Small firms that build pressure washers, vehicle-wash bays and misting systems need a triplex plunger pump to bolt into their own frames. Their motor stands at the left or right of the pump and drives it by coupling or belt. Hoses also arrive from either side. The pump works in spray and is looked after by people with hand tools, who cannot send it away when a seal wears. Leaking water must not spoil the drive's lubrication, and the idle shaft end must not be open to touch. The buyer supplies motor, unloader and relief valve. We expect to sell 8,000 a year.

| Need | Target or limit |
|---|---|
| Delivery | at least 17 l/min at 1,450 rpm |
| Pressure | 200 bar working, short peaks to 215 bar |
| Water | fresh, up to 60 °C, supplied at 0 to 3.5 bar |
| Drive life | 1,000 h at full pressure, by coupling or with a belt pull of 1.5 kN |
| Shaft | 20 mm at both ends, 6 mm parallel key |
| Floor mounting | axis 107 mm up; M8 bolts in two rows 129 mm apart, 80 to 180 mm apart along a row |
| Plate mounting | axis 70 mm up; four M8 threads, 80 mm apart across, 104.5 mm ahead of and 20.5 mm behind the shaft |
| Hoses | supply 1/2 NPT, delivery 3/8 NPT |
| Room on the floor | 300 mm wide, 340 mm long, 210 mm high |
| Mass | at most 12.5 kg dry, with mountings |
| Service | valves and plunger seals renewed on site, without opening the lubricated drive |
| Factory cost | about €180 |

## Design

## From litres to kilonewtons

17 l/min at 1,450 rpm is 11.7 cm³ a turn. I sweep 13.7 cm³, which leaves 15% for slip. For strength, the loaded parts are sized at 241 bar (3,500 psi), 20% above working pressure and clear of the 215 bar peaks.

The bore decides the load and the crank's size. The crankpins are plain eccentrics. Each must cover a 24 mm neck, and the shaft must pass through a 62 mm bearing seat.

| Bore × stroke | Force at 241 bar | Result |
|---|---|---|
| 16 × 22.8 mm | 4.85 kN | pin at least 46.8 mm; sweeps 69.6 mm and won't go in |
| **18 × 18 mm** | **6.13 kN** | **43 mm pin sweeps 60.9 mm and passes** |
| 20 × 14.6 mm | 7.57 kN | 23% more bearing load; life falls by a factor of 2 |

Ideal mean torque is 24.1 × 13.74 / 2π = 53 N m. I allow 64 N m with friction.

## A shaft that comes out on both sides

A wobble plate needs no connecting rods, but its shaft runs along the plungers, so a second end would have to come out through the valves. A crankshaft lies across them and gives both ends directly.

Three pins stand 120° apart with a 9 mm throw, between two 21305 roller bearings. The necks see most when the middle and one outer plunger deliver together. The near bearing then carries 7.94 kN, the neck 7.94 × 42 − 6.13 × 17.5 = 226 N m, and its stress is 167 MPa. That calls for forged 42CrMo4 with ground R4 fillets. The sum leaves out notch, torque and belt pull; a fatigue check with all three must come before release.

## Keeping side load off the plungers

The 62 mm rod leans up to 8.3° and pushes sideways with 6.13 × 0.147 = 0.90 kN. A plunger hung straight on the rod would put this into its seals. Instead, each ceramic plunger is clamped to a brass plunger rod with a 28 mm crosshead, which slides between two guides bored in the crankcase. Even if only its 10 mm tongue bears, over 28 mm, the pressure is 3.2 MPa.

The clearance starts at 0.05 mm, so the guides must not close up under load. Partitions between the cylinders tie roof to floor.

The rod's forked small end carries 6.13 kN on two 7.8 mm lengths of a 15 mm pin, 26 MPa. The big end sees 6.13 kN / (43 × 22) = 6.5 MPa. At that pressure the cost aim settles the bearing: the aluminium runs directly on the ground pin, without shells.

## A head that drills straight

| Valve layout | Result |
|---|---|
| Both valves above the chamber | another 41 mm bore on a head whose top is already 179 mm above the floor: 220 mm, over the limit |
| Inlet valve upright below | plug reaches 72 mm below the axis, through the mounting plate |
| **Discharge upright, inlet horizontal** | **both plugs are reached from outside** |

One line of drilling from each tower makes the discharge bore, crosses the chamber and meets the inlet valve. Galleries of 15 and 9 mm run right through, with a port at each end; the spare ports are plugged.

Six equal valves lift 2.5 mm over an 11 mm throat. That opens 86 mm², and water passes at 4 m/s at the plunger's peak speed.

Stainless steel would resist the water too, but costs more to buy and cut. A brass block of this outline is 8.7 kg to buy for each head. The cost aim therefore leads to a brass forging.

Pressure pushes the head off with 10.9 kN per cylinder (24 mm bore). Eight M8 screws at 13 N m give about 65 kN, twice the load of all three together.

## Water on one side, oil on the other

Two V-packings seal each plunger. What weeps past meets a low-pressure seal and returns to the inlet through a drilling. Any further leak drips out below, and a slinger keeps it off the oil seal. Water at 60 °C allows nitrile seals and acetal cages.

## Floor or plate

Feet cast 107 mm high would rule out plate mounting. The crankcase therefore ends 70 mm below the shaft with the four M8 threads, and two bolted steel rails make up the height. Their foot slots take bolts 69 to 203 mm apart.

In grey iron the crankcase would be 2.6 times as heavy and use up the mass limit, so it is aluminium. A drawn steel cone covers the idle shaft end.

## Materials and processes at 8,000 a year

| Pieces | Material | Process and what it asks |
|---|---|---|
| Crankcase, covers | aluminium A380 | die cast, machined, powder coated; draft, cored pockets |
| Head | brass CW617N | hot forged, milled, drilled, 5 µm nickel; straight passages |
| Crankshaft | steel 42CrMo4 | forged, turned, hardened, ground |
| Rods, caps | A380 | die cast, bored as bolted pairs; stepped joint |
| Crosshead pins | 42CrMo4 | turned, hardened, ground |
| Plunger rods | brass C360 | turned, ground, milled, nickel plated |
| Seal cases, adapters, valve plugs | C360 | turned; standard grooves |
| Valve seats; discs | stainless 304 | turned; coined; sealing faces ground |
| Valve springs | stainless 304 | coiled |
| Slingers, washers | stainless 304 | stamped |
| Plunger retainers | stainless 316 | cold headed |
| Valve cages, seal retainers, vent hood | acetal | moulded; draft |
| Filler cap | PA6-GF30 | moulded, thread turned |
| Guard; rails | DC01; S235 | deep drawn; stamped, bent, zinc plated |

Bearings, seals, O-rings, packings, screws, keys, sight glass and pipe plugs are bought. A ceramics works supplies the 18 × 50 mm plungers.

## Putting it together

1. Pin the rods to the plunger rods, slide them in from the rear and push them forward.
2. Steer the crankshaft in from the side, press on the bearings and screw each cap to its own rod.
3. Fit bearing covers, guard and rear cover.
4. From the front, fit oil seals, slingers, washers, plungers and seal retainers.
5. Load the head with seals and valves, slide it over the plungers and tighten crosswise.
6. Fit plugs, filler cap with its vent hood, key and rails; fill with 0.5 l of oil.

## Targets against the design

| Target | Verdict |
|---|---|
| 17 l/min | to be tested; 19.9 l/min swept at 1,450 rpm |
| 200 bar, peaks 215 | to be tested; sized at 241 bar, but the head's crossing bores need a fatigue test |
| Water, 60 °C, 0 to 3.5 bar | to be tested |
| 1,000 h by coupling | to be tested; estimate 16,600 h for the bearings |
| 1,000 h with 1.5 kN belt | to be tested; estimate 5,600 h for the bearings |
| Shaft, mountings, hose threads | met but for the pipe threads' pilot holes: 20 mm ends with 6 mm keyways; on rails 107 mm up, rows 129 mm apart, bolts 69 to 203 mm; without them 70 mm up, threads 80 mm across, 104.5 mm ahead and 20.5 mm behind; 1/2 and 3/8 NPT. These pilot holes, 18.5 and 15 mm, are 0.2 to 0.3 mm over the usual tap drills and must come down to them, and the fittings need sealant, as NPT always does |
| Room | met: 260 × 301 × 185 mm of 300 × 340 × 210, over guard, rails and vent hood |
| 12.5 kg | met: about 11.0 kg, of which rails and bolts 0.9 |
| Service | to be tested: valves under 24 mm hexagons; packings come off with the head, the oil stays in; but a valve seat stuck in its bore offers only a 0.3 mm groove to pull by, and needs a deeper one |
| Oil kept free of water | to be tested: the seals, and the hooded vent under a jet |
| Idle end covered | met: the closed cone leaves 5 mm beyond the shaft's tip |
| €180 | not costed, which must be done before release; castings, the forged head and rods without shells serve it, the roller bearings don't |

Weak spots still open:

- **Crosshead clearance.** With the tightest parts together, I estimate that an outer crosshead's clearance just reaches zero at 241 bar. The crossheads must be ground smaller.
- **Rail bolts.** They take 12 N m. From about 19 N m the crankcase ribs beside them begin to yield, by estimate. A hand spanner easily passes that, so the ribs have to be thicker.
- **Valve stack.** Plug, cage and seat meet with no nominal clamp, so a seat can shift by the tolerances. A slightly longer cage should clamp it; its length is to be worked out.
- **Aluminium rods.** Their wear on the crankpins needs an endurance test.
- **Shaft ends.** They are bare steel and will rust in spray unless greased. A protective coating has yet to be chosen.

## Belt pull and water jets

- **Bearings.** A 6305 ball bearing would last only an estimated 560 h with the full belt pull. That is 49 million turns at 1,450 rpm, so its load rating is 3.65 times the load. The next size, the 6306, would reach 1,090 h, but at 72 mm outside it is as wide as the whole bearing boss. The spherical roller bearing 21305 fits the 6305's seats and has at least 1.75 times its rating, 6.4 times the load. That gives 6.4^(10/3) = 487 million turns or 5,600 h, and by coupling 16,600 h. It also follows the shaft as it bends. It costs more than a ball bearing, and an endurance run with the full belt pull must confirm the estimate.
- **Vent.** A bare hole in the filler cap would be open upward, and a direct jet could enter. A hood snaps into the hole and turns the opening downward: water has to pass a 1.5 mm gap above the hexagon and then climb 8 mm inside the hood. A test under the jet must confirm that this keeps it out.

design.py (build123d, millimetres) builds the pieces and their assembly, and ends with product, the parts list, where each made piece names the folder of its shop programs. Part 1 of 2:

FILE: design.py
"""Triplex plunger pump: bore 18, stroke 18, 19 l/min at 1,415 rpm; at the most 241 bar, at up to 1,645 rpm."""
from functools import cache
from math import asin, cos, degrees, hypot, radians, sin, tan

from build123d import *


# Layout. Places along the plungers count ahead of the shaft (toward -y), heights from the shaft's axis.
SHAFT_HEIGHT = 107
PITCH = 35
CYLINDERS = (-PITCH, 0, PITCH)
THROW, ROD_LENGTH = 9, 62
PHASES = (240, 120, 0)  # degrees that each crankpin has to go to the end of its delivery stroke
DRAFT = 1.5
LEAN = tan(radians(DRAFT))
CORD, GLAND, GROOVE = 2, 1.6, 2.65  # O-ring cord, depth and width of its groove
LEAD_IN = 0.4  # of a bore that a seal is pushed into, at 30 degrees

# Pipe and fine threads: major diameter, pitch, tap drill
# 1/2 and 3/8 NPT to ASME B1.20.1 taper 1:16; they are drawn straight, at the major diameter half way along the hand-tight length
NPT_1_2, NPT_3_8 = (21, 1.814, 18.5), (16.9, 1.411, 15)
M12_TAPER = (12, 1.5, 10.2)  # DIN 158
G_3_4, G_1_4 = (26.4, 1.814, 24.5), (13.2, 1.337, 11.8)
M20_FINE, M22_FINE = (20, 1.5, 18.5), (22, 1, 21)

# Crankcase
CASE_REAR, CASE_NOSE, CASE_FRONT = 45, 112, 131.5
CASE_HALF, CASE_FLOOR, SKIRT_HALF, WINDOW_TOP = 57.5, -50, 49.3, -47.5
ROOF_REAR, ROOF_BREAK, ROOF_NOSE, ROOF_R, ROOF_HALF = 50, (65, 48.5), 29.5, 800, 47.5
SIDE_TOP, SIDE_BOTTOM, SKIRT_TOP = (21, 30.5), -28.5, (-44, -32.5)  # creases of the side wall; pairs are at the rear and at the nose
FLOOR_BREAK, FLOOR_NOSE = 62, -32
WALL, ROOF_WALL, MOUTH_HALF = 4, 3.5, 54.5
FLANGE_HALF, FLANGE_LENGTH, FLANGE_R, FLANGE_CORNERS = 60, 20, 7, (47.5, -51.5)
BLOCK_HALF, BLOCK_HEIGHT, BLOCK_REAR, BLOCK_BLEND = 59, 26.5, 109, 8
BOSS_FACE, BOSS_HALF, BOSS_CORNER, BOSS_BLEND = 75, 36, 7.5, 5
FILLER_AT, FILLER_TOP, FILLER_D = (-PITCH / 2, -75), 57.5, 30
SIDE_PLUG_AT, SIDE_PLUG_FACE = (-93, -12.5), 59.5
FOOT_Z, FOOT_D, LEG_FACE, LEG_THICK = -70, 16, 48, 5
FEET = [(x, y) for x in (-40, 40) for y in (-104.5, 20.5)]  # M8, 80 across
STRUT_T, STRUT_AT, ARCH = 4, 7, (27, 32, -62)  # two cross ribs reach down beside each rail bolt and carry its pull; the one ahead of the rear bolt is arched (half widths above and below, height)
GUIDE_D, GUIDE_REAR, GUIDE_END, ROOM_END = 28, 46, 99, 107  # the crosshead pin stays inside the guide
GUIDE_W, GUIDE_GAP, GUIDE_WALL, GUIDE_DRAFT = 18, 26, 3.5, 1.3  # at the rear end of a guide; the fork runs in the gap
PARTITION_T = 2.5  # at its rear edge; a partition between the cylinders ties roof to floor and keeps the guides apart under load
OIL_SEAL_D, OIL_SEAL_AT, SEAL_WIDTH, POCKET_D = 30, 102, 7, 31  # rod seal 20 x 30 x 7, which passes freely through the pocket before its seat
POCKET_DEPTH = CASE_FRONT - OIL_SEAL_AT - SEAL_WIDTH - 1
HEAD_SCREWS = [(i * PITCH / 2, z) for z in (18.5, -18.5) for i in (-3, -1, 1, 3)]
COVER_SQUARE = 55
COVER_SCREWS = [(a * COVER_SQUARE / 2, b * COVER_SQUARE / 2) for a, b in ((1, 1), (-1, -1), (1, -1), (-1, 1))]
REAR_SCREWS = [(s * x, z) for s in (-1, 1) for x, z in ((50.5, -45), (53, 41.5))]
# Holes as (diameter, depth) steps
HEAD_SCREW_HOLE, COVER_SCREW_HOLE = ((8, 16), (6.8, 18.5)), ((8, 14.5), (6.8, 18))
REAR_SCREW_HOLE, FOOT_HOLE = ((6, 13.5), (5, 15.5)), ((8, 13), (6.8, 19))
FILLER_HOLE = ((25, 1.5), (20.5, 3.5), (M20_FINE[0], 13), (M20_FINE[2], 24))  # O-ring recess, relief, M20 x 1.5
SIDE_PLUG_HOLE, SIDE_BOSS = ((M12_TAPER[0], 10.8),), (7.2, 17)  # M12 x 1.5 taper; depth and height of its boss

# Crankshaft and covers
SHAFT_D, SHAFT_END, JOURNAL_END = 20, 127, 90
KEY_W, KEY_LENGTH, KEYWAY_W, KEYWAY_DEPTH, KEY_AT = 6, 25, 5.98, 3.5, 110  # DIN 6885 key 6 x 6 x 25 in a P9 keyway
BEARING_BORE, BEARING_D, BEARING_W, BEARING_AT = 25, 62, 17, 51  # spherical roller bearing 21305
JOURNAL_D, BEARING_SEAT, COLLAR_D = BEARING_BORE + 0.01, BEARING_D - 0.02, 32
TRACK_D, TRACK_AT = BEARING_BORE - 0.05, BEARING_AT + BEARING_W  # the bearing passes freely over the seal's track
BIG_END_D, CRANKPIN_W, NECK_D, NECK_R = 43, 23, 24, 4
CRANKPIN_D = BIG_END_D - 0.06
COVER_THICK, COVER_HUB_D, COVER_HUB_TOP = 4.5, 42, 7
REGISTER = (62.5, 7)  # the cover's bore, which the bearing passes freely
SPIGOT_D, SPIGOT_LENGTH, SPIGOT_GROOVE_AT = REGISTER[0] - 0.05, 6.8, -4.6
SHAFT_SEAL_D, SHAFT_SEAL_AT = 35, -2  # radial shaft seal 25 x 35 x 7
REAR_THICK, REAR_BOSS_TOP, REAR_BOSS_FOOT, GASKET = 4.5, 7, -3, 1.2
SIGHT_Z, SIGHT_SPOT_D, DRAIN_Z, DRAIN_SPOT_D, DRAIN_RECESS = 2, 33, -37.5, 22.5, (17, 1.15)
GUARD_T, GUARD_LENGTH, GUARD_BASE_R, GUARD_TIP_R, GUARD_RIM_R, GUARD_BEND, GUARD_NOSE_R = 1, 53.5, 23, 13, 27.5, 3, 5
CAP_AF, CAP_HEX, CAP_DOME_D, CAP_TOP, CAP_SHANK = 30, 8, 24, 17.5, 10
VENT_D, HOOD_D, HOOD_T, HOOD_GAP, HOOD_SKIRT = 5, 29, 1.5, 1.5, 8  # the hood passes through a spanner for the cap

# Connecting rod and plunger
ROD_W, ROD_SHELL_R, ROD_SHANK, ROD_BLEND, EYE_R, EYE_W, FORK_GAP = 22, 26.5, (9, 7.5), 8, 11.5, 28, 11.4
ROD_BOLT_Z, ROD_BOSS_R, ROD_BOSS, CAP_BOSS, CAP_HOLE_D = 27, 6.5, 14, 16.5, 6.4
# Two lips of the cap fit over steps of the rod. Rod and cap are bolted together, bored as a pair, and stay together
STEP_AT, STEP_DEPTH, LIP_AT, LIP_HEIGHT = 31.3, 1.8, 31.32, 1.5
EYE_OIL_D, EYE_OIL_AT, CAP_OIL_D = 2.5, (EYE_W + FORK_GAP) / 4, 4
PIN_D, PIN_LENGTH, PIN_FIT, PIN_CHAMFER = 15, EYE_W, 0.03, 0.5
CROSSHEAD_D, CROSSHEAD_TAIL, CROSSHEAD_FRONT = GUIDE_D - 0.08, 16, 27.5  # crosshead and stem grow 0.03 in plating
STEM_SEAL, STEM_SHOULDER, STEM_SPIGOT = 20, 57.5, (9.9, 5)
STEM_D, TONGUE_W, TONGUE_END, STEM_HOLE = STEM_SEAL - 0.05, 10, EYE_R + 1, ((6, 16), (5, 19))
SLINGER_D, SLINGER_T, WASHER_T, WASHER_BORE, WASHER_SLOT = 23, 0.5, 1, 10, 2
PLUNGER_D, PLUNGER_LENGTH = 18, 50
RETAINER_LENGTH, RETAINER_THREAD, RETAINER_FLANGE, RETAINER_HEX = 60, 16, (12.5, 1.5), (10, 3.5)
SLEEVE_D, SLEEVE_TAPER, SLEEVE_WALL, SLEEVE_LENGTH = OIL_SEAL_D - 0.8, 1.2, 1.4, CASE_FRONT - OIL_SEAL_AT - SEAL_WIDTH

# Head
HEAD_BACK, HEAD_SEAT, HEAD_HALF, PAD_HALF, PAD_FRONT, WEB_FRONT = 140, 187.5, 66, 56.5, 175, 185
OUTLET_AT, OUTLET_Z, OUTLET_BOSS_D = 169, 35, 26.5
INLET_AT, INLET_Z, INLET_BOSS_D = 145, -37, 30.5
TOWER_AT, TOWER_R, TOWER_TOP = 172, 18.5, 59
INLET_VALVE_Z, INLET_VALVE_R, INLET_VALVE_FACE = -36, 20, 199
DOME_R, DOME_TOP, SCREW_BOSS_R, SPOT_FACE_D, END_FACE_D = 17, 197, 8.7, 16, 18
PARTING = ((3, 170.5), (-3, INLET_AT))  # the forging's seam steps between these (height, ahead)
FORGE_STOCK, FORGE_DRAFT = 1.5, 2.5
FORGE_LEAN = tan(radians(FORGE_DRAFT))
FLASH_W, FLASH_HEIGHT, PORT_CHAMFER = 2, 0.6, 1
# Bores as (diameter, depth) steps
VALVE_D, VALVE_DEPTH, THROAT_D = 20, 41, 11
VALVE_BORE = ((M22_FINE[0], 12), (M22_FINE[2], 13.5), (VALVE_D, VALVE_DEPTH))
PLUNGER_BORE, FLANGE_ROOM = ((30, 10.3), (24, 22), (22, 47)), (35.5, 5)
OUTLET_BORE = ((NPT_3_8[0], 14), (NPT_3_8[2], 16.5))  # 3/8 NPT
INLET_BORE = ((NPT_1_2[0], 18), (NPT_1_2[2], 21))  # 1/2 NPT
OUTLET_GALLERY, INLET_GALLERY, RISER, HEAD_SCREW_D = 9, 15, (10, 89), 8.6
RETURN_AT, RETURN_ANGLE, RETURN_HOLE = 147.3, 22, (4, 20)

# Plunger seals
SEAL_CASE_D, SEAL_CASE_LENGTH, SEAL_CASE_FLANGE, SEAL_CASE_BORE = PLUNGER_BORE[0][0] - 0.05, 18.5, (34.6, 4), 18.3
SEAL_CASE_NOSE, SEAL_CASE_RING = (PLUNGER_BORE[1][0] - 0.05, 3.15), (POCKET_D - 0.1, 27.6, 3)  # the nose is the packings' female adapter, the ring centres in the crankcase
UNDERCUT, NOSE_TOP, VEE_DEPTH, VEE_R = (0.7, 0.2), SEAL_CASE_LENGTH + SEAL_CASE_NOSE[1], 1.15, (PLUNGER_D + PLUNGER_BORE[1][0]) / 4
LOW_SEAL, SEAL_CASE_GROOVES, WEEP_D = (24, 5), (10, 14.2), 2.5
PACKING_AT, PACKING_PITCH, PACKING_FREE = NOSE_TOP - VEE_DEPTH, 3, 3.2  # the head screws squeeze each ring from its free height
ADAPTER_LENGTH, ADAPTER_LAND = 3.8, 0.4

# Valves: heights count from the floor of the valve bore
SEAT_FLANGE, SEAT_TOP, SEAT_NECK_D, SEAT_BEAD, CAGE_SLIT = (2.7, 4.3), 7, 15.5, 0.3, 1.5
DISC_D, DISC_T, DISC_PEG, VALVE_LIFT = 14, 3, (6, 1), 2.5  # coined, and ground on its sealing face
SPRING_D, SPRING_WIRE, SPRING_FITTED, SPRING_FREE = 7.6, 0.6, 9.5, 13
PLUG_NOSE, PLUG_THREAD, PLUG_RELIEF, PLUG_GROOVE, BACKUP_T = 20, 10.5, (20.5, 1.5), (-18.6, -14.7), 1.2
PLUG_FLANGE, PLUG_AF, PLUG_TOP, PLUG_RECESS = (32, 5), 24, 13, (11, 17, 6)
CAGE_TOP = VALVE_DEPTH - PLUG_NOSE

# Rails
RAIL_LENGTH, RAIL_HEIGHT, RAIL_FOOT, RAIL_T, RAIL_BEND_R, RAIL_AT = 240, 54, 29.5, 3, 2.5, 31.5
RAIL_CORNER, RAIL_FOOT_CORNER, RAIL_HOLE_D, RAIL_HOLE_Z = 16, 10, 9, 45
RAIL_BOLT, RAIL_END_HOLE, RAIL_SLOT, RAIL_FOOT_SLOT = 62.5, 100, 22, (68, 76, 16.5)  # foot slot: middle, length, from the back
RAIL_BOLTS = [(-RAIL_AT + s * RAIL_BOLT, RAIL_HOLE_Z - SHAFT_HEIGHT) for s in (-1, 1)]


def rounded(points):
    """A face through (u, v) corners; a third number rounds that corner."""
    clockwise = sum(a[0] * b[1] - a[1] * b[0] for a, b in zip(points, [*points[1:], points[0]])) < 0
    with BuildSketch() as outline:
        Polygon(*[p[:2] for p in points[::-1 if clockwise else 1]], align=None)
        for u, v, r in (p for p in points if len(p) == 3):
            fillet(outline.vertices().sort_by_distance((u, v, 0))[0], r)
    return outline.face()


def mirrored(half):
    """A whole outline from its right half."""
    return [*half, *[(-u, *rest) for u, *rest in reversed(half) if u]]


def turned(profile, plane=Plane.XY):
    """A (radius, height) profile revolved about the plane's normal."""
    with BuildPart() as part:
        with BuildSketch(Plane.XZ):
            add(rounded(profile))
        revolve(axis=Axis.Z)
    return plane * part.part


def drilled(at, along, steps, point=0):
    """The room of a stepped hole; with point, it ends in the cone of a 140 degree drill."""
    profile, start = [(0, 0)], 0
    for d, depth in steps:
        profile += [(d / 2, start), (d / 2, depth)]
        start = depth
    return turned([*profile, (0, start + point * d / 2 * tan(radians(20)))], Plane(at, z_dir=along))


def lead_in(at, along, d, depth=0, width=LEAD_IN, angle=30):
    """The room of the chamfer where a bore of diameter d begins."""
    end = depth + width / tan(radians(angle))
    return turned([(0, depth), (d / 2 + width, depth), (d / 2, end), (0, end)], Plane(at, z_dir=along))


def hexagon(af, z0, z1, both=False):
    """A hexagon whose corners are chamfered at the top, or at both ends."""
    r = af / 2 / cos(radians(30))
    drop = (r + 0.1 - af / 2) * tan(radians(30))
    with BuildPart() as part:
        with BuildSketch(Plane.XY.offset(z0)):
            RegularPolygon(r, 6)
        extrude(amount=z1 - z0)
        foot = [(af / 2 - 0.1, z0), (r + 0.1, z0 + drop)] if both else [(r + 0.1, z0)]
        add(turned([(0, z0), *foot, (r + 0.1, z1 - drop), (af / 2 - 0.1, z1), (0, z1)]), mode=Mode.INTERSECT)
    return part.part


def blended(a, b, radius):
    """Two bodies joined by a fillet all round."""
    both = a + b
    return both.solid().fillet(radius, new_edges(a, b, combined=both))


def roof():
    """All that lies under the crowned roof and its sloping nose."""
    fall, axis = (ROOF_REAR - ROOF_BREAK[1]) / (CASE_REAR + ROOF_BREAK[0]), Axis((0, 0, ROOF_REAR - ROOF_R), (0, 1, 0))
    with BuildPart() as part:
        with BuildSketch(Plane.YZ):
            add(rounded([(CASE_REAR + 10, -70), (CASE_REAR + 10, ROOF_REAR + 10 * fall), (-ROOF_BREAK[0], ROOF_BREAK[1], 25), (-CASE_NOSE + ROOF_NOSE * LEAN, ROOF_NOSE, 5), (-CASE_NOSE - 70 * LEAN, -70)]))
        revolve(axis=axis, revolution_arc=14)
    return part.part.rotate(axis, -7)


def hull(inset=0):
    """The crankcase's floor rises toward the nose, and its roof falls; inset gives the floor and roof of the oil chamber."""
    fall, top = (ROOF_BREAK[1] - ROOF_NOSE) / (CASE_NOSE - ROOF_BREAK[0]), ROOF_NOSE - 1.2 * inset
    with BuildPart() as part:
        with BuildSketch(Plane.YZ):
            add(rounded([(60, -60), (-FLOOR_BREAK, -60), (-FLOOR_BREAK, CASE_FLOOR + inset), (-CASE_NOSE - FLOOR_NOSE * LEAN, FLOOR_NOSE + inset), (-CASE_NOSE, 0),
                         (-CASE_NOSE, top), (60, top + (60 + CASE_NOSE) * fall)]))
        extrude(amount=70, both=True)
    return part.part


def case_half(outline, creases, limit):
    """The crankcase's body above or below the shaft; one crease of its outline rises from the rear to the nose."""
    with BuildPart() as half:
        for y, z in zip((CASE_REAR + 1, -CASE_NOSE - 1), creases):
            with BuildSketch(Plane.XZ.offset(-y)):
                add(rounded(mirrored(outline(z))))
        loft(ruled=True)
        add(limit, mode=Mode.INTERSECT)
    return half.part


def block_outline(half):
    """The seat of the head."""
    corner = half - BLOCK_HEIGHT * LEAN
    return rounded(mirrored([(corner, BLOCK_HEIGHT, 6), (half, 0), (corner, -BLOCK_HEIGHT, 6)]))


def mouth(grow=0):
    """The outline of the crankcase's rear opening."""
    side, top, low = MOUTH_HALF, ROOF_REAR - ROOF_WALL, CASE_FLOOR + WALL
    corner = top - 43 ** 2 / 2 / ROOF_R
    with BuildSketch() as outline:
        with BuildLine():
            Polyline((-43, corner), (-side, 25), (-side, -27), (-41.5, low), (41.5, low), (side, -27), (side, 25), (43, corner))
            ThreePointArc((43, corner), (0, top), (-43, corner))
        make_face()
        fillet(outline.vertices(), 6)
        if grow:
            offset(amount=grow)
    return outline.face()


def flange_outline():
    """The rear flange and its cover, before the roof's crown is cut on them."""
    side = FLANGE_HALF - 50 * LEAN
    return rounded(mirrored([(0, ROOF_REAR + 6), (side, FLANGE_CORNERS[0], FLANGE_R), (FLANGE_HALF, 0), (side, FLANGE_CORNERS[1], FLANGE_R)]))


def boss_outline():
    """The bearing boss and its cover: a square with cut corners."""
    near = BOSS_HALF - BOSS_CORNER
    return rounded(mirrored([(near, BOSS_HALF, 2), (BOSS_HALF - 0.2, near, 2), (BOSS_HALF - 0.2 + near * LEAN, 0), (BOSS_HALF - 0.2, -near, 2), (near, -BOSS_HALF, 2)]))


@cache
def crankcase_room():
    """The oil chamber. Each crosshead runs between two bored guides on ribs, open at the sides for the fork and the oil."""
    with BuildPart() as room:
        with BuildSketch(Plane.XZ.offset(-CASE_REAR)):
            add(mouth())
        extrude(amount=CASE_REAR + ROOM_END, taper=0.8)
        add(hull(WALL + 0.5), mode=Mode.INTERSECT)
        for s in (-1, 1):  # the lower corners rise with the skirt
            split(bisect_by=Plane((s * MOUTH_HALF, 0, -27), z_dir=(s * 0.82, -0.04, -0.57)), keep=Keep.BOTTOM)
        back, face, rib = GUIDE_D / 2 + GUIDE_WALL, GUIDE_GAP / 2, GUIDE_WALL / 2
        guide = rounded(mirrored([(GUIDE_W / 2, face), (GUIDE_W / 2, back), (rib, back), (rib, ROOF_REAR)]))
        for x in CYLINDERS:
            for turn in (0, 180):
                with BuildSketch(Plane.XZ.offset(GUIDE_REAR)):
                    add(Pos(x, 0) * Rot(0, 0, turn) * guide)
                extrude(amount=CASE_NOSE - GUIDE_REAR, taper=-GUIDE_DRAFT, mode=Mode.SUBTRACT)
            housing = OIL_SEAL_D / 2 + 3
            add(turned([(0, GUIDE_END), (housing, GUIDE_END), (housing + 0.3, CASE_NOSE), (0, CASE_NOSE)], Plane((x, 0, 0), x_dir=(1, 0, 0), z_dir=(0, -1, 0))), mode=Mode.SUBTRACT)
        with BuildSketch(Plane.XZ.offset(GUIDE_REAR)):  # partitions between the cylinders
            with GridLocations(PITCH, 0, 2, 1):
                Rectangle(PARTITION_T, 2 * ROOF_REAR)
        extrude(amount=CASE_NOSE - GUIDE_REAR, taper=-GUIDE_DRAFT, mode=Mode.SUBTRACT)
        with BuildSketch(Plane.XZ.offset(GUIDE_END)):  # web from wall to wall
            Rectangle(2 * CASE_HALF, 14)
            with Locations((10 - CASE_HALF, -7)):  # it joins the side plug's boss
                Rectangle(14, 14)
        extrude(amount=CASE_NOSE - GUIDE_END, taper=-DRAFT, mode=Mode.SUBTRACT)
        with BuildSketch(Plane.XZ.offset(-SIDE_PLUG_AT[0] - SIDE_BOSS[1] / 2)):  # boss behind the side plug
            with Locations((-CASE_HALF, SIDE_PLUG_AT[1])):
                Rectangle(2 * SIDE_BOSS[0], SIDE_BOSS[1])
        extrude(amount=SIDE_BOSS[1] + 8, taper=-DRAFT, mode=Mode.SUBTRACT)
    return room.part

@cache
def crankcase_outside(stock=0):
    """The solid outer form; stock stands on the faces that are machined."""
    rear, wall = CASE_REAR + stock, lambda z: CASE_HALF - abs(z) * LEAN
    upper = case_half(lambda z: [(ROOF_HALF, ROOF_REAR + 1), (wall(z), z, 8), (CASE_HALF, 0)], SIDE_TOP, roof())
    upper = upper.solid().fillet(4, [e for e in upper.edges() if e.center().Z > 45 and abs(e.center().Y) < 20])
    skirt = lambda z: SKIRT_HALF + (z - SKIRT_TOP[1]) * LEAN
    lower = case_half(lambda z: [(CASE_HALF, 0), (wall(SIDE_BOTTOM), SIDE_BOTTOM, 3), (skirt(z) - 0.1, z), (skirt(WINDOW_TOP) - 0.1, WINDOW_TOP), (41, CASE_FLOOR)], SKIRT_TOP, hull())
    with BuildPart() as body:
        add([upper, lower])
        split(bisect_by=Plane.XZ.offset(-rear))
        with BuildPart():  # rear flange
            with BuildSketch(Plane.XZ.offset(-rear)):
                add(flange_outline())
            extrude(amount=FLANGE_LENGTH + 5)
            with BuildSketch(Plane.YZ):
                front = CASE_REAR - FLANGE_LENGTH
                add(rounded([(60, 65), (60, -65), (front + 65 * LEAN, -65), (front, 0), (front + 65 * LEAN, 65)]))
            extrude(amount=70, both=True, mode=Mode.INTERSECT)
            add(roof(), mode=Mode.INTERSECT)
        before = body.part
        foot = FILLER_D / 2 + 0.7
        filler = turned([(0, 30), (foot, 30), (foot - (FILLER_TOP + stock - 30) * LEAN, FILLER_TOP + stock), (0, FILLER_TOP + stock)], Plane((*FILLER_AT, 0), x_dir=(0, 1, 0), z_dir=(0, 0, 1)))
        add(blended(before, filler, 2), mode=Mode.REPLACE)
        with BuildSketch(Plane.YZ):  # bearing bosses
            add(boss_outline())
        extrude(amount=BOSS_FACE + stock, both=True)
        fillet([e for e in body.edges(Select.NEW) if e.center().Y < -BOSS_HALF + 1 and abs(e.center().Z) < 20 and abs(e.center().X) < CASE_HALF + 1], BOSS_BLEND)
        for ahead, half in ((BLOCK_REAR - BLOCK_BLEND, CASE_HALF - 0.5), (BLOCK_REAR, BLOCK_HALF), (CASE_FRONT + stock, BLOCK_HALF)):  # seat of the head, which grows out of the side walls
            with BuildSketch(Plane.XZ.offset(ahead)):
                add(block_outline(half))
        loft(ruled=True)
        sole = FOOT_Z - stock
        for s in (-1, 1):
            rib = Plane((s * (CASE_HALF - 0.8), 0, 0), x_dir=(-s, 0, 0), z_dir=(0, -1, 0))  # slim rib along the side
            add(turned([(0, BOSS_HALF), (1.2, BOSS_HALF), (2.1, BLOCK_REAR + 2), (0, BLOCK_REAR + 2)], rib))
            with BuildPart():  # legs
                with BuildSketch(Plane.YZ):
                    add(rounded([(rear, -36), (rear, sole), (12 + stock * 0.75, sole), (-3, WINDOW_TOP, 3), (-67, WINDOW_TOP, 3), (-90 - stock, sole), (FEET[0][1], sole), (FEET[0][1] - 1, -22), (-BOSS_HALF, -32)]))
                extrude(amount=60, both=True)
                with BuildSketch(Plane.XZ):
                    outer = skirt(sole)
                    add(rounded([(s * outer, sole), (s * (outer + 50 * LEAN), sole + 50), (s * (outer - LEG_THICK - 50 * LEAN), sole + 50), (s * (outer - LEG_THICK), sole)]))
                extrude(amount=120, both=True, mode=Mode.INTERSECT)
        for y, top in ((y + s * STRUT_AT, top) for (y, _), top in zip(RAIL_BOLTS, (-30, CASE_FLOOR + 2)) for s in (-1, 1)):  # cross ribs
            with BuildSketch(Plane.XY.offset(FOOT_Z + 2)):
                with Locations((0, y)):
                    Rectangle(2 * LEG_FACE - LEG_THICK, STRUT_T)
            extrude(amount=top - FOOT_Z - 2, taper=-DRAFT)
        with BuildSketch(Plane.XZ):
            add(rounded(mirrored([(ARCH[0], ARCH[2], 8), (ARCH[1], FOOT_Z)])))
        extrude(amount=-RAIL_BOLTS[1][0], mode=Mode.SUBTRACT)
        for x, y in FEET:
            top = -25 if y < 0 else -45
            add(turned([(0, sole), (FOOT_D / 2 - 0.7, sole), (FOOT_D / 2 - 0.7 + (top - sole) * LEAN, top), (0, top)], Plane((x, y, 0))))
    return body.part


def crankcase_drains():
    """Leakage drips out under each seal retainer."""
    with BuildPart() as drains:
        with BuildSketch(Plane.XY.offset(-BLOCK_HEIGHT - 1)):
            with Locations(*[(x, -CASE_FRONT - 2) for x in CYLINDERS]):
                SlotOverall(36, 11, rotation=90)
        extrude(amount=7, taper=3)
    return drains.part


def crankcase_pockets():
    """Heavy places of the head's seat and the front feet are cored from the front."""
    with BuildPart() as pockets:
        with BuildSketch(Plane.XZ.offset(CASE_FRONT + 1)):
            with Locations(*[(x, 0) for x in CYLINDERS]):
                with Locations((0, BLOCK_HEIGHT - 5.5), (0, 5.5 - BLOCK_HEIGHT)):
                    SlotOverall(21, 5.8)
                with Locations((0, -POCKET_D / 2)):  # notch to the drain
                    Rectangle(8, 10)
            with GridLocations(PITCH, 19, 2, 2):
                Circle(2.3)
            with GridLocations(2 * BLOCK_HALF - 10, 18, 2, 2):
                Circle(2.3)
        extrude(amount=ROOM_END + WALL - CASE_FRONT - 1, taper=2)
        with BuildSketch(Plane.XZ.offset(CASE_FRONT + 1)):
            with Locations(*[(x, -44) for x, y in FEET if y < 0]):
                RectangleRounded(10, 17, 3)
        extrude(amount=-31, taper=2)
    return pockets.part


def boss_pockets(s):
    """Cored holes beside the screws of a bearing cover."""
    with BuildPart() as pockets:
        with BuildSketch(Plane.YZ.offset(s * (BOSS_FACE + 1))):
            with PolarLocations(BOSS_HALF - 5, 4), Locations((0, -18.5), (0, 18.5)):
                Circle(2.5)
        extrude(amount=-s * 18, taper=2)
    return pockets.part


def flange_pockets():
    """Cored holes beside the screws of the rear cover."""
    return [turned([(0, -1), (2.3, -1), (1.7, 17), (0, 17)], Plane((s * x, CASE_REAR, z), z_dir=(0, -1, 0))) for s in (-1, 1) for x, z in ((55, -35.5), (55.3, 34))]


@cache
def make_crankcase():
    with BuildPart() as case:
        add(crankcase_outside())
        add([crankcase_room(), crankcase_drains(), crankcase_pockets(), boss_pockets(-1), boss_pockets(1), *flange_pockets()], mode=Mode.SUBTRACT)
        holes = [drilled((-BOSS_FACE, 0, 0), (1, 0, 0), [(BEARING_SEAT, 2 * BOSS_FACE)]), drilled((*FILLER_AT, FILLER_TOP), (0, 0, -1), FILLER_HOLE),
                 drilled((-CASE_HALF, *SIDE_PLUG_AT), (1, 0, 0), SIDE_PLUG_HOLE)]
        holes += [drilled((s * BOSS_FACE, 0, 0), (-s, 0, 0), [REGISTER]) + lead_in((s * BOSS_FACE, 0, 0), (-s, 0, 0), REGISTER[0]) for s in (-1, 1)]
        guide = [(POCKET_D, POCKET_DEPTH), (OIL_SEAL_D, CASE_FRONT - OIL_SEAL_AT), (GUIDE_D, CASE_FRONT - GUIDE_REAR + 1)]
        holes += [drilled((x, -CASE_FRONT, 0), (0, 1, 0), guide) + lead_in((x, -CASE_FRONT, 0), (0, 1, 0), OIL_SEAL_D, POCKET_DEPTH) for x in CYLINDERS]
        holes += [drilled((x, -CASE_FRONT, z), (0, 1, 0), HEAD_SCREW_HOLE, 1) for x, z in HEAD_SCREWS]
        holes += [drilled((x, CASE_REAR, z), (0, -1, 0), REAR_SCREW_HOLE, 1) for x, z in REAR_SCREWS]
        holes += [drilled((s * BOSS_FACE, y, z), (-s, 0, 0), COVER_SCREW_HOLE, 1) for y, z in COVER_SCREWS for s in (-1, 1)]
        holes += [drilled((x, y, FOOT_Z), (0, 0, 1), FOOT_HOLE, 1) for x, y in FEET]
        holes += [drilled((-60, y, z), (1, 0, 0), [(RAIL_HOLE_D, 120)]) for y, z in RAIL_BOLTS]
        add(holes, mode=Mode.SUBTRACT)
        with Locations(*[(s * (LEG_FACE + 5), 0, RAIL_HEIGHT - SHAFT_HEIGHT + 0.5) for s in (-1, 1)]):  # pads for the rails
            Box(10, 260, 25, align=(Align.CENTER, Align.CENTER, Align.MAX), mode=Mode.SUBTRACT)
    return case.part


@cache
def head_forging():
    """The head as it leaves the dies, which close along the plungers."""
    along = lambda x, z, seam: Plane((x, 0, z), x_dir=(0, 0, seam), z_dir=(0, -1, 0))
    port = lambda d, u, z, seam: turned([(0, -68), (d / 2 - 3, -68), (d / 2, -65), (d / 2, 65), (d / 2 - 3, 68), (0, 68)], Plane((0, -u, z), x_dir=seam, z_dir=(1, 0, 0)))

    def screw_boss(x, z):
        seam, rear, front = PARTING[z < 0][1], CASE_FRONT - 1, HEAD_SEAT + 1
        return turned([(0, rear), (SCREW_BOSS_R - (seam - rear) * FORGE_LEAN, rear), (SCREW_BOSS_R, seam), (SCREW_BOSS_R - (front - seam) * FORGE_LEAN, front), (0, front)], along(x, z, -1 if z > 0 else 1))

    with BuildPart() as towers:  # discharge valves
        with BuildSketch(Plane.XY.offset(14)) as plan:
            with Locations(*[(x, -TOWER_AT) for x in CYLINDERS]):
                Circle(TOWER_R)
            fillet([v for v in plan.vertices() if abs(abs(v.X) - PITCH / 2) < 0.01], 3.5)
        extrude(amount=TOWER_TOP + FORGE_STOCK - 14)
        fillet(towers.faces().sort_by(Axis.Z)[0].edges(), 8)
        fillet(towers.faces().sort_by(Axis.Z)[-1].edges(), 4.5)
    upper = blended(towers.part, port(OUTLET_BOSS_D, OUTLET_AT, OUTLET_Z, (0, 1, 0)), 3)
    upper = blended(upper, Compound([screw_boss(x, z) for x, z in HEAD_SCREWS if z > 0]), 1.5)
    rear, front = INLET_AT - 9, INLET_VALVE_FACE + FORGE_STOCK  # inlet valves
    barrels = [turned([(0, rear), (INLET_VALVE_R - 9 * FORGE_LEAN, rear, 6), (INLET_VALVE_R, INLET_AT), (INLET_VALVE_R - (front - INLET_AT) * FORGE_LEAN, front, 3.5), (0, front)], along(x, INLET_VALVE_Z, 1)) for x in CYLINDERS]
    lower = blended(barrels[1], Compound(barrels[::2]), 3)
    lower = blended(lower, port(INLET_BOSS_D, INLET_AT, INLET_Z, (0, 0, 1)), 2.5)
    with BuildPart() as head:
        for z, seam in ((22, PARTING[0][1]), *PARTING, (-23.5, PARTING[1][1])):  # web, with a flat pad at each side
            with BuildSketch(Plane.XY.offset(z)):
                add(rounded(mirrored([(PAD_HALF - (seam - HEAD_BACK) * LEAN, -HEAD_BACK), (PAD_HALF, -seam), (PAD_HALF - (PAD_FRONT - seam) * LEAN, -PAD_FRONT), (53, -PAD_FRONT - 0.3), (47.5, -WEB_FRONT)])))
        loft(ruled=True)
        split(bisect_by=Plane((0, -HEAD_BACK, 19.5), z_dir=(0, LEAN, 1)), keep=Keep.BOTTOM)
        for s in (-1, 1):  # ridge of the trimmed flash, along the seam on each pad
            with BuildLine():
                line = Polyline([(s * (PAD_HALF + FLASH_HEIGHT - FLASH_W / 2), -seam, z) for z, seam in ((9, PARTING[0][1]), *PARTING, (-9, PARTING[1][1]))])
            with BuildSketch(Plane(line @ 0)):
                RegularPolygon(FLASH_W / 2, 4)
            sweep(transition=Transition.RIGHT)
        with BuildPart():  # blends round the domes
            for x in CYLINDERS:
                add(turned([(0, PAD_FRONT), (DOME_R + 2.2, PAD_FRONT), (DOME_R + 2, WEB_FRONT - 0.2), (DOME_R - 0.6, WEB_FRONT + 0.2, 2), (DOME_R - 2, WEB_FRONT + 4), (0, WEB_FRONT + 4)], along(x, 0, 1)))
            Box(93, 500, 60, mode=Mode.INTERSECT)
        for x in CYLINDERS:  # domed ends of the chambers
            add(turned([(0, TOWER_AT), (DOME_R + 0.4, TOWER_AT), (DOME_R - 0.3, DOME_TOP - 1, 13.5), (0, DOME_TOP)], along(x, 0, 1)))
        add([upper, lower, *[screw_boss(x, z) for x, z in HEAD_SCREWS if z < 0]])
        with BuildSketch(Plane.XZ.offset(INLET_AT + 1)) as blend:  # blends under the lower screw bosses
            with Locations(*[(x, INLET_VALVE_Z) for x in CYLINDERS]):
                Circle(INLET_VALVE_R - 0.2)
            with Locations(*[Pos(x, z) * Rot(0, 0, 90) for x, z in HEAD_SCREWS if z < 0]):
                Circle(SCREW_BOSS_R - 0.2)
            with Locations((0, -26)):
                Rectangle(2 * PITCH, 10)
            fillet([v for v in blend.vertices() if -30 < v.Y < -12], 2)
        extrude(amount=WEB_FRONT - INLET_AT - 1.5, taper=FORGE_DRAFT)
        add(turned([(0, TOWER_AT), (5, TOWER_AT), (4.5, TOWER_AT + TOWER_R + 0.4), (0, TOWER_AT + TOWER_R + 0.4)], along(0, OUTLET_Z - 1, 1)))  # round pad on the middle tower
    return head.part


def return_passage(x):
    """Start and direction of the drilling that leads weepage from a seal case back to the inlet."""
    way = Vector(0, -sin(radians(RETURN_ANGLE)), -cos(radians(RETURN_ANGLE)))
    return Vector(x, -RETURN_AT, -PLUNGER_BORE[0][0] / 2) - way, way


@cache
def make_head():
    with BuildPart() as head:
        add(head_forging())
        cuts = [Pos(0, -TOWER_AT, TOWER_TOP + 5) * Box(130, 50, 10, mode=Mode.PRIVATE), Pos(0, -INLET_VALVE_FACE - 5, INLET_VALVE_Z) * Box(130, 10, 50, mode=Mode.PRIVATE)]
        for s in (-1, 1):
            cuts += [Pos(s * (HEAD_HALF + 5), -160, 0) * Box(10, 80, 120, mode=Mode.PRIVATE)]
            for u, z, bore in ((OUTLET_AT, OUTLET_Z, OUTLET_BORE), (INLET_AT, INLET_Z, INLET_BORE)):
                port = (s * HEAD_HALF, -u, z), (-s, 0, 0)
                cuts += [drilled(*port, bore, 1) + lead_in(*port, bore[0][0], 0, PORT_CHAMFER, 45)]
        cuts += [drilled((-HEAD_HALF, -u, z), (1, 0, 0), [(d, 2 * HEAD_HALF)]) for d, u, z in ((OUTLET_GALLERY, OUTLET_AT, OUTLET_Z), (INLET_GALLERY, INLET_AT, INLET_Z))]
        for x, z in HEAD_SCREWS:
            cuts += [drilled((x, -CASE_FRONT, z), (0, 1, 0), [(END_FACE_D, 3)]), drilled((x, -HEAD_SEAT - 15, z), (0, 1, 0), [(SPOT_FACE_D, 15), (HEAD_SCREW_D, 75)])]
        for x in CYLINDERS:
            plunger, tower, barrel = ((x, -HEAD_BACK, 0), (0, -1, 0)), ((x, -TOWER_AT, TOWER_TOP), (0, 0, -1)), ((x, -INLET_VALVE_FACE, INLET_VALVE_Z), (0, 1, 0))
            cuts += [drilled(*plunger, PLUNGER_BORE, 1) + lead_in(*plunger, PLUNGER_BORE[0][0]) + lead_in(*plunger, PLUNGER_BORE[1][0], PLUNGER_BORE[0][1]),
                     drilled((x, -CASE_FRONT, 0), (0, -1, 0), [FLANGE_ROOM]), drilled(*return_passage(x), [RETURN_HOLE], 1)]
            for valve, beyond in ((tower, [(THROAT_D, TOWER_TOP), RISER]), (barrel, [(THROAT_D, INLET_VALVE_FACE - INLET_AT)])):
                cuts += [drilled(*valve, (*VALVE_BORE, *beyond), 1) + lead_in(*valve, VALVE_D, VALVE_BORE[1][1])]
        add(cuts, mode=Mode.SUBTRACT)
    return head.part


def crankpin_centre(phase):
    return -THROW * cos(radians(phase)), THROW * sin(radians(phase))


def shaft_end_profile():
    """(radius, x) of one end of the crankshaft, from the tip to the outer crankpin."""
    shaft, track, journal, collar = SHAFT_D / 2, TRACK_D / 2, JOURNAL_D / 2, COLLAR_D / 2
    return [(shaft - 1, SHAFT_END), (shaft, SHAFT_END - 1), (shaft, JOURNAL_END), (track - 0.8, JOURNAL_END), (track, JOURNAL_END - 2), (track, TRACK_AT),
            (journal, TRACK_AT), (journal, BEARING_AT), (collar, BEARING_AT), (collar, PITCH + CRANKPIN_W / 2)]


def make_crankshaft():
    with BuildPart() as shaft:
        for x, phase in zip(CYLINDERS, PHASES):
            with BuildSketch(Plane.YZ.offset(x)):
                with Locations(crankpin_centre(phase)):
                    Circle(CRANKPIN_D / 2)
            extrude(amount=(CRANKPIN_W if x else PITCH) / 2, both=True)
        for s in (-1, 1):
            end, half = Plane(origin=(0, 0, 0), z_dir=(s, 0, 0)), (PITCH - CRANKPIN_W) / 2
            add(turned([(0, SHAFT_END), *shaft_end_profile(), (0, PITCH + CRANKPIN_W / 2)], end))
            with BuildSketch(Plane.YZ.offset(s * PITCH / 2)):
                with Locations(crankpin_centre(PHASES[1 + s])):
                    Circle(CRANKPIN_D / 2)
            extrude(amount=s * half)
            add(turned([(40, PITCH / 2 - half), (NECK_D / 2, PITCH / 2 - half, NECK_R), (NECK_D / 2, PITCH / 2 + half, NECK_R), (40, PITCH / 2 + half)], end), mode=Mode.SUBTRACT)
            with BuildSketch(Plane.XZ.offset(SHAFT_D / 2 - KEYWAY_DEPTH)):  # keyway
                with Locations((s * KEY_AT, 0)):
                    SlotCenterToCenter(KEY_LENGTH - KEY_W, KEYWAY_W)
            extrude(amount=5, mode=Mode.SUBTRACT)
    return shaft.part


def bearing_cover_profile():
    """(radius, height) of the cover's hub and spigot; height 0 is the face of the crankcase."""
    spigot, seal, hub = SPIGOT_D / 2, SHAFT_SEAL_D / 2, COVER_HUB_D / 2
    root, floor = REGISTER[0] / 2 - GLAND, SHAFT_SEAL_AT + SEAL_WIDTH
    return [(13.5, COVER_HUB_TOP), (hub - 0.3, COVER_HUB_TOP, 1), (hub, COVER_THICK), (spigot, COVER_THICK), (spigot, SPIGOT_GROOVE_AT + GROOVE), (root, SPIGOT_GROOVE_AT + GROOVE),
            (root, SPIGOT_GROOVE_AT), (spigot, SPIGOT_GROOVE_AT), (spigot, 0.8 - SPIGOT_LENGTH), (spigot - 0.5, -SPIGOT_LENGTH), (27, -SPIGOT_LENGTH), (26.5, 0.5, 1), (hub, 0.5, 1),
            (hub - 0.2, SHAFT_SEAL_AT), (seal + 0.5, SHAFT_SEAL_AT), (seal, SHAFT_SEAL_AT + 0.8), (seal, floor), (13.5, floor)]


def cover_plate(outline, thick, screws, hole_d, stock=0):
    """A die-cast plate with draft on its edge and in its cored screw holes."""
    with BuildPart() as plate:
        with BuildSketch():
            add(outline)
        extrude(amount=thick, taper=2)
        if stock:
            extrude(plate.faces().sort_by(Axis.Z)[0], amount=stock)
        for u, v in screws:
            add(turned([(0, -1), (hole_d / 2, -1), (hole_d / 2 + 0.2, thick), (0, thick)], Plane((u, v, 0))), mode=Mode.SUBTRACT)
    return plate.part


def make_bearing_cover():
    with BuildPart() as cover:
        add(cover_plate(boss_outline(), COVER_THICK, COVER_SCREWS, 8.8))
        Cylinder(29, 20, mode=Mode.SUBTRACT)
        add(turned(bearing_cover_profile()))
    return cover.part


def rear_cover_casting():
    """The rear cover before its two ports are cut."""
    with BuildPart() as cover:
        with BuildSketch(mode=Mode.PRIVATE) as outline:
            add(flange_outline())
            with Locations((0, ROOF_REAR - ROOF_R)):
                Circle(ROOF_R, mode=Mode.INTERSECT)
        add(cover_plate(outline.face(), REAR_THICK, REAR_SCREWS, 6.4))
        ports, top = ((SIGHT_Z, 37), (DRAIN_Z, 25)), REAR_BOSS_TOP + 0.5
        for z, d in ports:
            add(turned([(0, 2), (d / 2 + 0.3, 2), (d / 2, top), (0, top)], Plane((0, z, 0))))
        with BuildSketch():  # groove of the O-ring
            add(mouth(GROOVE - 0.1))
            add(mouth(-0.3), mode=Mode.SUBTRACT)
        extrude(amount=0.75 * CORD, taper=3, mode=Mode.SUBTRACT)
        with BuildSketch():  # rim that enters the crankcase
            add(mouth(-0.3))
            add(mouth(-3.3), mode=Mode.SUBTRACT)
        extrude(amount=REAR_BOSS_FOOT, taper=3)
        for z, d in ports:  # inner bosses
            with BuildSketch():
                with Locations((0, z)):
                    Circle(d / 2 - 2.7)
                add(mouth(-1), mode=Mode.INTERSECT)
            extrude(amount=REAR_BOSS_FOOT, taper=5)
    return cover.part

def make_rear_cover():
    with BuildPart() as cover:
        add(rear_cover_casting())
        for z, spot, steps in ((SIGHT_Z, SIGHT_SPOT_D, [(G_3_4[0], 11)]), (DRAIN_Z, DRAIN_SPOT_D, [DRAIN_RECESS, (G_1_4[0], 11)])):
            add([drilled((0, z, REAR_BOSS_TOP), (0, 0, -1), steps), drilled((0, z, REAR_BOSS_TOP), (0, 0, 1), [(spot, 2)])], mode=Mode.SUBTRACT)
    return cover.part


def big_end_bore(stock):
    """The room of the crankpin, with an oil relief cast along both joint edges; the bore lies along x."""
    r = BIG_END_D / 2
    with BuildPart() as bore:
        with BuildSketch(Plane.YZ):
            Circle(r - stock)
            add(rounded(mirrored([(r + 1, -2), (r - 1.2, 6)])))
        extrude(amount=ROD_W, both=True)
    return bore.part


def fork_gap(top=ROD_LENGTH + 15):
    """The room of the plunger rod's tongue, between the cheeks."""
    with BuildPart() as gap:
        with BuildSketch(Plane.XY.offset(top)):
            Rectangle(FORK_GAP + 2 * (top - ROD_LENGTH) * LEAN, 2 * (EYE_R + 1 + (top - ROD_SHELL_R) * LEAN))
        extrude(amount=BIG_END_D / 2 - top, taper=DRAFT)
        Cylinder(ROD_SHELL_R + 0.1, ROD_W, rotation=(0, 90, 0), mode=Mode.SUBTRACT)
    return gap.part


def connecting_rod_casting(stock=0):
    """From the joint face of the big end toward +z."""
    with BuildPart() as rod:
        with BuildSketch(Plane.YZ) as side:  # big end, shank and small end
            Circle(ROD_SHELL_R)
            add(rounded(mirrored([(ROD_SHANK[0], 0), (ROD_SHANK[1], ROD_LENGTH)])))
            with Locations((0, ROD_LENGTH)):
                Circle(EYE_R)
            fillet(side.vertices().filter_by_position(Axis.Y, 10, ROD_LENGTH - 1), ROD_BLEND)
        extrude(amount=ROD_W / 2, both=True, taper=DRAFT)
        with BuildSketch(Plane.YZ.offset(ROD_W / 2)):  # the eyes are wider than the shank
            with Locations((0, ROD_LENGTH)):
                Circle(EYE_R - 0.4)
        mirror(extrude(amount=(EYE_W - ROD_W) / 2, taper=3), Plane.YZ)
        with BuildSketch(Plane.YZ):  # ears for the screws
            add(rounded(mirrored([(ROD_BOLT_Z + ROD_BOSS_R, -3), (ROD_BOLT_Z + ROD_BOSS_R, ROD_BOSS, 1.5)])))
        extrude(amount=ROD_BOSS_R, both=True, taper=DRAFT)
        add(fork_gap(), mode=Mode.SUBTRACT)
        with BuildSketch(Plane.XY.offset(ROD_SHELL_R - 2)):  # web between the cheeks
            Rectangle(FORK_GAP + 3, 5.5)
        extrude(amount=ROD_LENGTH - CROSSHEAD_TAIL - ROD_SHELL_R, taper=3)
        split(bisect_by=Plane.XY.offset(-stock))
        add(big_end_bore(stock), mode=Mode.SUBTRACT)
    return rod.part


def make_connecting_rod():
    with BuildPart() as rod:
        add(connecting_rod_casting())
        add(drilled((-EYE_W, 0, ROD_LENGTH), (1, 0, 0), [(PIN_D + PIN_FIT, 2 * EYE_W)]), mode=Mode.SUBTRACT)
        for s in (-1, 1):
            add([drilled((0, s * ROD_BOLT_Z, 0), (0, 0, 1), [(6, ROD_BOSS + 1)]), drilled((s * EYE_OIL_AT, 0, ROD_LENGTH), (0, 0, 1), [(EYE_OIL_D, EYE_R + 1)])], mode=Mode.SUBTRACT)
            with Locations((0, s * (STEP_AT + 5), 0)):  # steps for the cap's lips
                Box(ROD_W, 10, 2 * STEP_DEPTH, mode=Mode.SUBTRACT)
    return rod.part


def rod_cap_casting(stock=0):
    """From its joint face toward +z, with two bosses for the screws."""
    with BuildPart() as cap:
        with BuildSketch(Plane.YZ):
            Circle(ROD_SHELL_R)
        extrude(amount=ROD_W, both=True)
        with BuildSketch(Plane.XY.offset(-stock)):
            Rectangle(ROD_W + 2 * stock * tan(radians(1)), 60)
        extrude(amount=30, taper=1, mode=Mode.INTERSECT)
        with BuildSketch(Plane.XY.offset(-stock)) as plan:
            SlotCenterToCenter(2 * ROD_BOLT_Z, 2 * (ROD_BOSS_R + stock * LEAN), rotation=90)
        extrude(amount=CAP_BOSS + stock, taper=DRAFT)
        with BuildSketch(Plane.XY.offset(-stock)):  # lips
            add(plan.sketch_local)
            Rectangle(ROD_W, 2 * (LIP_AT - stock), mode=Mode.SUBTRACT)
        extrude(amount=stock - LIP_HEIGHT, taper=3 * bool(stock))
        add(big_end_bore(stock), mode=Mode.SUBTRACT)
    return cap.part


def make_rod_cap():
    with BuildPart() as cap:
        add(rod_cap_casting())
        add([drilled((0, y, 0), (0, 0, 1), [(d, ROD_SHELL_R + 1)]) for y, d in ((-ROD_BOLT_Z, CAP_HOLE_D), (ROD_BOLT_Z, CAP_HOLE_D), (0, CAP_OIL_D))], mode=Mode.SUBTRACT)
    return cap.part


def make_crosshead_pin():
    with BuildPart() as pin:
        Cylinder(PIN_D / 2, PIN_LENGTH)
        chamfer(pin.edges().filter_by(GeomType.CIRCLE), PIN_CHAMFER)
    return pin.part


def plunger_rod_profile():
    """(radius, height) of spigot, stem and crosshead; height 0 is the axis of the pin."""
    stem, spigot, crosshead, tip = STEM_D / 2, STEM_SPIGOT[0] / 2, CROSSHEAD_D / 2, STEM_SHOULDER + STEM_SPIGOT[1]
    return [(spigot - 0.4, tip), (spigot, tip - 0.4), (spigot, STEM_SHOULDER), (stem - 0.6, STEM_SHOULDER), (stem, STEM_SHOULDER - 1.2), (stem, CROSSHEAD_FRONT),
            (crosshead - 0.6, CROSSHEAD_FRONT), (crosshead, CROSSHEAD_FRONT - 1), (crosshead, 1 - CROSSHEAD_TAIL), (crosshead - 0.6, -CROSSHEAD_TAIL)]


def make_plunger_rod():
    tip = STEM_SHOULDER + STEM_SPIGOT[1]
    with BuildPart() as rod:
        add(turned([(0, tip), *plunger_rod_profile(), (0, -CROSSHEAD_TAIL)]))
        with Locations(*[(s * (TONGUE_W / 2 + 5), 0, TONGUE_END) for s in (-1, 1)]):  # the tongue keeps the faces that bear in the guide
            Box(10, 30, 30, align=(Align.CENTER, Align.CENTER, Align.MAX), mode=Mode.SUBTRACT)
        add([drilled((-10, 0, 0), (1, 0, 0), [(PIN_D - PIN_FIT, 20)]), drilled((0, 0, tip), (0, 0, -1), STEM_HOLE, 1)], mode=Mode.SUBTRACT)
    return rod.part


def ring(bore, outside, thick):
    with BuildPart() as part:
        with BuildSketch():
            Circle(outside / 2)
            Circle(bore / 2, mode=Mode.SUBTRACT)
        extrude(amount=thick)
    return part.part


def make_slinger():
    return ring(WASHER_BORE, SLINGER_D, SLINGER_T)


def make_slotted_washer():
    with BuildPart() as washer:
        add(ring(WASHER_BORE, PLUNGER_D, WASHER_T))
        Box(WASHER_SLOT, PLUNGER_D, 4, align=(Align.CENTER, Align.MAX, Align.CENTER), mode=Mode.SUBTRACT)  # a leak shows through this slot
    return washer.part


def make_plunger_retainer():
    (flange_d, flange_t), (af, height) = RETAINER_FLANGE, RETAINER_HEX
    with BuildPart() as screw:
        add(turned([(0, -RETAINER_LENGTH), (2.4, -RETAINER_LENGTH), (3, 0.6 - RETAINER_LENGTH), (3, 0), (flange_d / 2, 0), (flange_d / 2, flange_t), (0, flange_t)]))
        with BuildSketch(Plane.XY.offset(flange_t)):
            RegularPolygon(af / 2, 6, major_radius=False)
        extrude(amount=height)
    return screw.part


def make_seal_retainer():
    outer, inner = SLEEVE_D / 2, SLEEVE_D / 2 - SLEEVE_WALL
    with BuildPart() as sleeve:
        add(turned([(inner, 0), (outer, 0), (outer - SLEEVE_TAPER, SLEEVE_LENGTH, 0.5), (9.8, SLEEVE_LENGTH), (9.7, SLEEVE_LENGTH - SLEEVE_WALL), (inner - SLEEVE_TAPER + 0.1, SLEEVE_LENGTH - SLEEVE_WALL, 0.4)]))
        with BuildSketch(Plane.XZ):  # drain windows, above and below
            add(rounded(mirrored([(3.5, 13, 2), (4.2, -1)])))
        extrude(amount=20, both=True, mode=Mode.SUBTRACT)
    return sleeve.part


def grooved(radius, root, start, width=GROOVE):
    """Four corners of a groove in a rising profile."""
    return [(radius, start), (root, start), (root, start + width), (radius, start + width)]


def make_seal_case():
    body, root, flange, flange_t = SEAL_CASE_D / 2, PLUNGER_BORE[0][0] / 2 - GLAND, SEAL_CASE_FLANGE[0] / 2, SEAL_CASE_FLANGE[1]
    bore, seal, nose, weep = SEAL_CASE_BORE / 2, LOW_SEAL[0] / 2, SEAL_CASE_NOSE[0] / 2, SEAL_CASE_GROOVES[1]
    outer, inner, rear = SEAL_CASE_RING[0] / 2, SEAL_CASE_RING[1] / 2, -SEAL_CASE_RING[2]
    with BuildPart() as case:
        add(turned([(seal + LEAD_IN, 0), (inner, 0), (inner, rear), (outer - 0.3, rear), (outer, rear + 0.5), *grooved(outer, outer - UNDERCUT[1], -UNDERCUT[0], UNDERCUT[0])[:3],
                    (flange - 0.2, 0), (flange, 0.2), (flange, flange_t), (body, flange_t), *grooved(body, root, SEAL_CASE_GROOVES[0]), *grooved(body, root, weep),
                    (body, SEAL_CASE_LENGTH), (nose, SEAL_CASE_LENGTH), (nose, NOSE_TOP), (VEE_R + VEE_DEPTH, NOSE_TOP), (VEE_R, PACKING_AT), (VEE_R - VEE_DEPTH, NOSE_TOP),
                    (bore, NOSE_TOP), *grooved(bore, bore + 1, weep)[::-1], (bore, LOW_SEAL[1]), (seal, LOW_SEAL[1]), (seal, 0.7)]))
        add(drilled((0, -20, weep + GROOVE / 2), (0, 1, 0), [(WEEP_D, 40)]), mode=Mode.SUBTRACT)
    return case.part


def adapter_profile():
    """Its ridge spreads the lips of the first V-packing."""
    outer, bore, near, far = PLUNGER_BORE[1][0] / 2 - 0.05, SEAL_CASE_BORE / 2, VEE_R - ADAPTER_LAND / 2, VEE_R + ADAPTER_LAND / 2
    return [(bore, ADAPTER_LENGTH), (bore, near - bore), (near, 0), (far, 0), (outer, outer - far), (outer, ADAPTER_LENGTH)]


def make_male_adapter():
    return turned(adapter_profile())


def seat_profile():
    """From the floor of the bore up the outside: O-ring step, flange, and the groove that the cage snaps into."""
    step, flange, neck = VALVE_D / 2 - GLAND, VALVE_D / 2 - 0.05, SEAT_NECK_D / 2
    return [(step - 0.3, 0), (step, 0.5), (step, SEAT_FLANGE[0]), (flange, SEAT_FLANGE[0]), (flange, SEAT_FLANGE[1]), (neck - SEAT_BEAD, SEAT_FLANGE[1]), (neck - SEAT_BEAD, SEAT_FLANGE[1] + 1.5),
            (neck, SEAT_FLANGE[1] + 1.5), (neck, SEAT_TOP - 0.7), (neck - 0.5, SEAT_TOP)]


def make_valve_seat():
    return turned([(THROAT_D / 2, 0), *seat_profile(), (THROAT_D / 2, SEAT_TOP)])


def disc_profile():
    """From the sealing face to the peg that centres the spring."""
    r, peg, top = DISC_D / 2, DISC_PEG[0] / 2, DISC_T + DISC_PEG[1]
    return [(0, 0), (r, 0), (r, DISC_T - 0.3), (r - 0.3, DISC_T), (peg + 0.2, DISC_T), (peg, DISC_T + 0.2), (peg - 0.2, top), (0, top)]


def make_valve_disc():
    return turned(disc_profile())


def make_valve_spring():
    return ring(SPRING_D - 2 * SPRING_WIRE, SPRING_D, SPRING_FITTED)


def cage_inside():
    """(radius, height) of the cage's inside, from its foot to the post that stops the disc."""
    foot, neck, ceiling = SEAT_FLANGE[1], SEAT_NECK_D / 2, SEAT_TOP + DISC_T + SPRING_FITTED
    stop = SEAT_TOP + DISC_T + DISC_PEG[1] + VALVE_LIFT
    return [(neck, foot), (neck - SEAT_BEAD, foot + 0.5), (neck - SEAT_BEAD, foot + 1.1), (neck + 0.05, foot + 1.5), (DISC_D / 2 + 0.3, 12.5), (4.5, ceiling), (1.8, ceiling), (1.6, stop), (0, stop)]


def cage_windows():
    with BuildPart() as windows:
        with BuildSketch(Plane.XY.offset(SEAT_TOP + 0.5)):
            Circle(12)
            Circle(4.6, mode=Mode.SUBTRACT)
            Rectangle(30, 3.6, mode=Mode.SUBTRACT)
            Rectangle(3.6, 30, mode=Mode.SUBTRACT)
        extrude(amount=CAGE_TOP - SEAT_TOP, taper=-1)
    return windows.part


def cage_outside():
    return turned([(0, SEAT_FLANGE[1]), (9.4, SEAT_FLANGE[1]), (9.1, 13), (5.9, CAGE_TOP), (0, CAGE_TOP)])


def cage_slits():
    """They part the cage's ring under two windows, so that it snaps on and off by hand."""
    with BuildPart() as slits:
        with BuildSketch(Plane.XY.offset(SEAT_FLANGE[1])):
            Rectangle(VALVE_D + 2, CAGE_SLIT, rotation=45)
        extrude(amount=SEAT_TOP + 0.5 - SEAT_FLANGE[1], taper=3)
    return slits.part
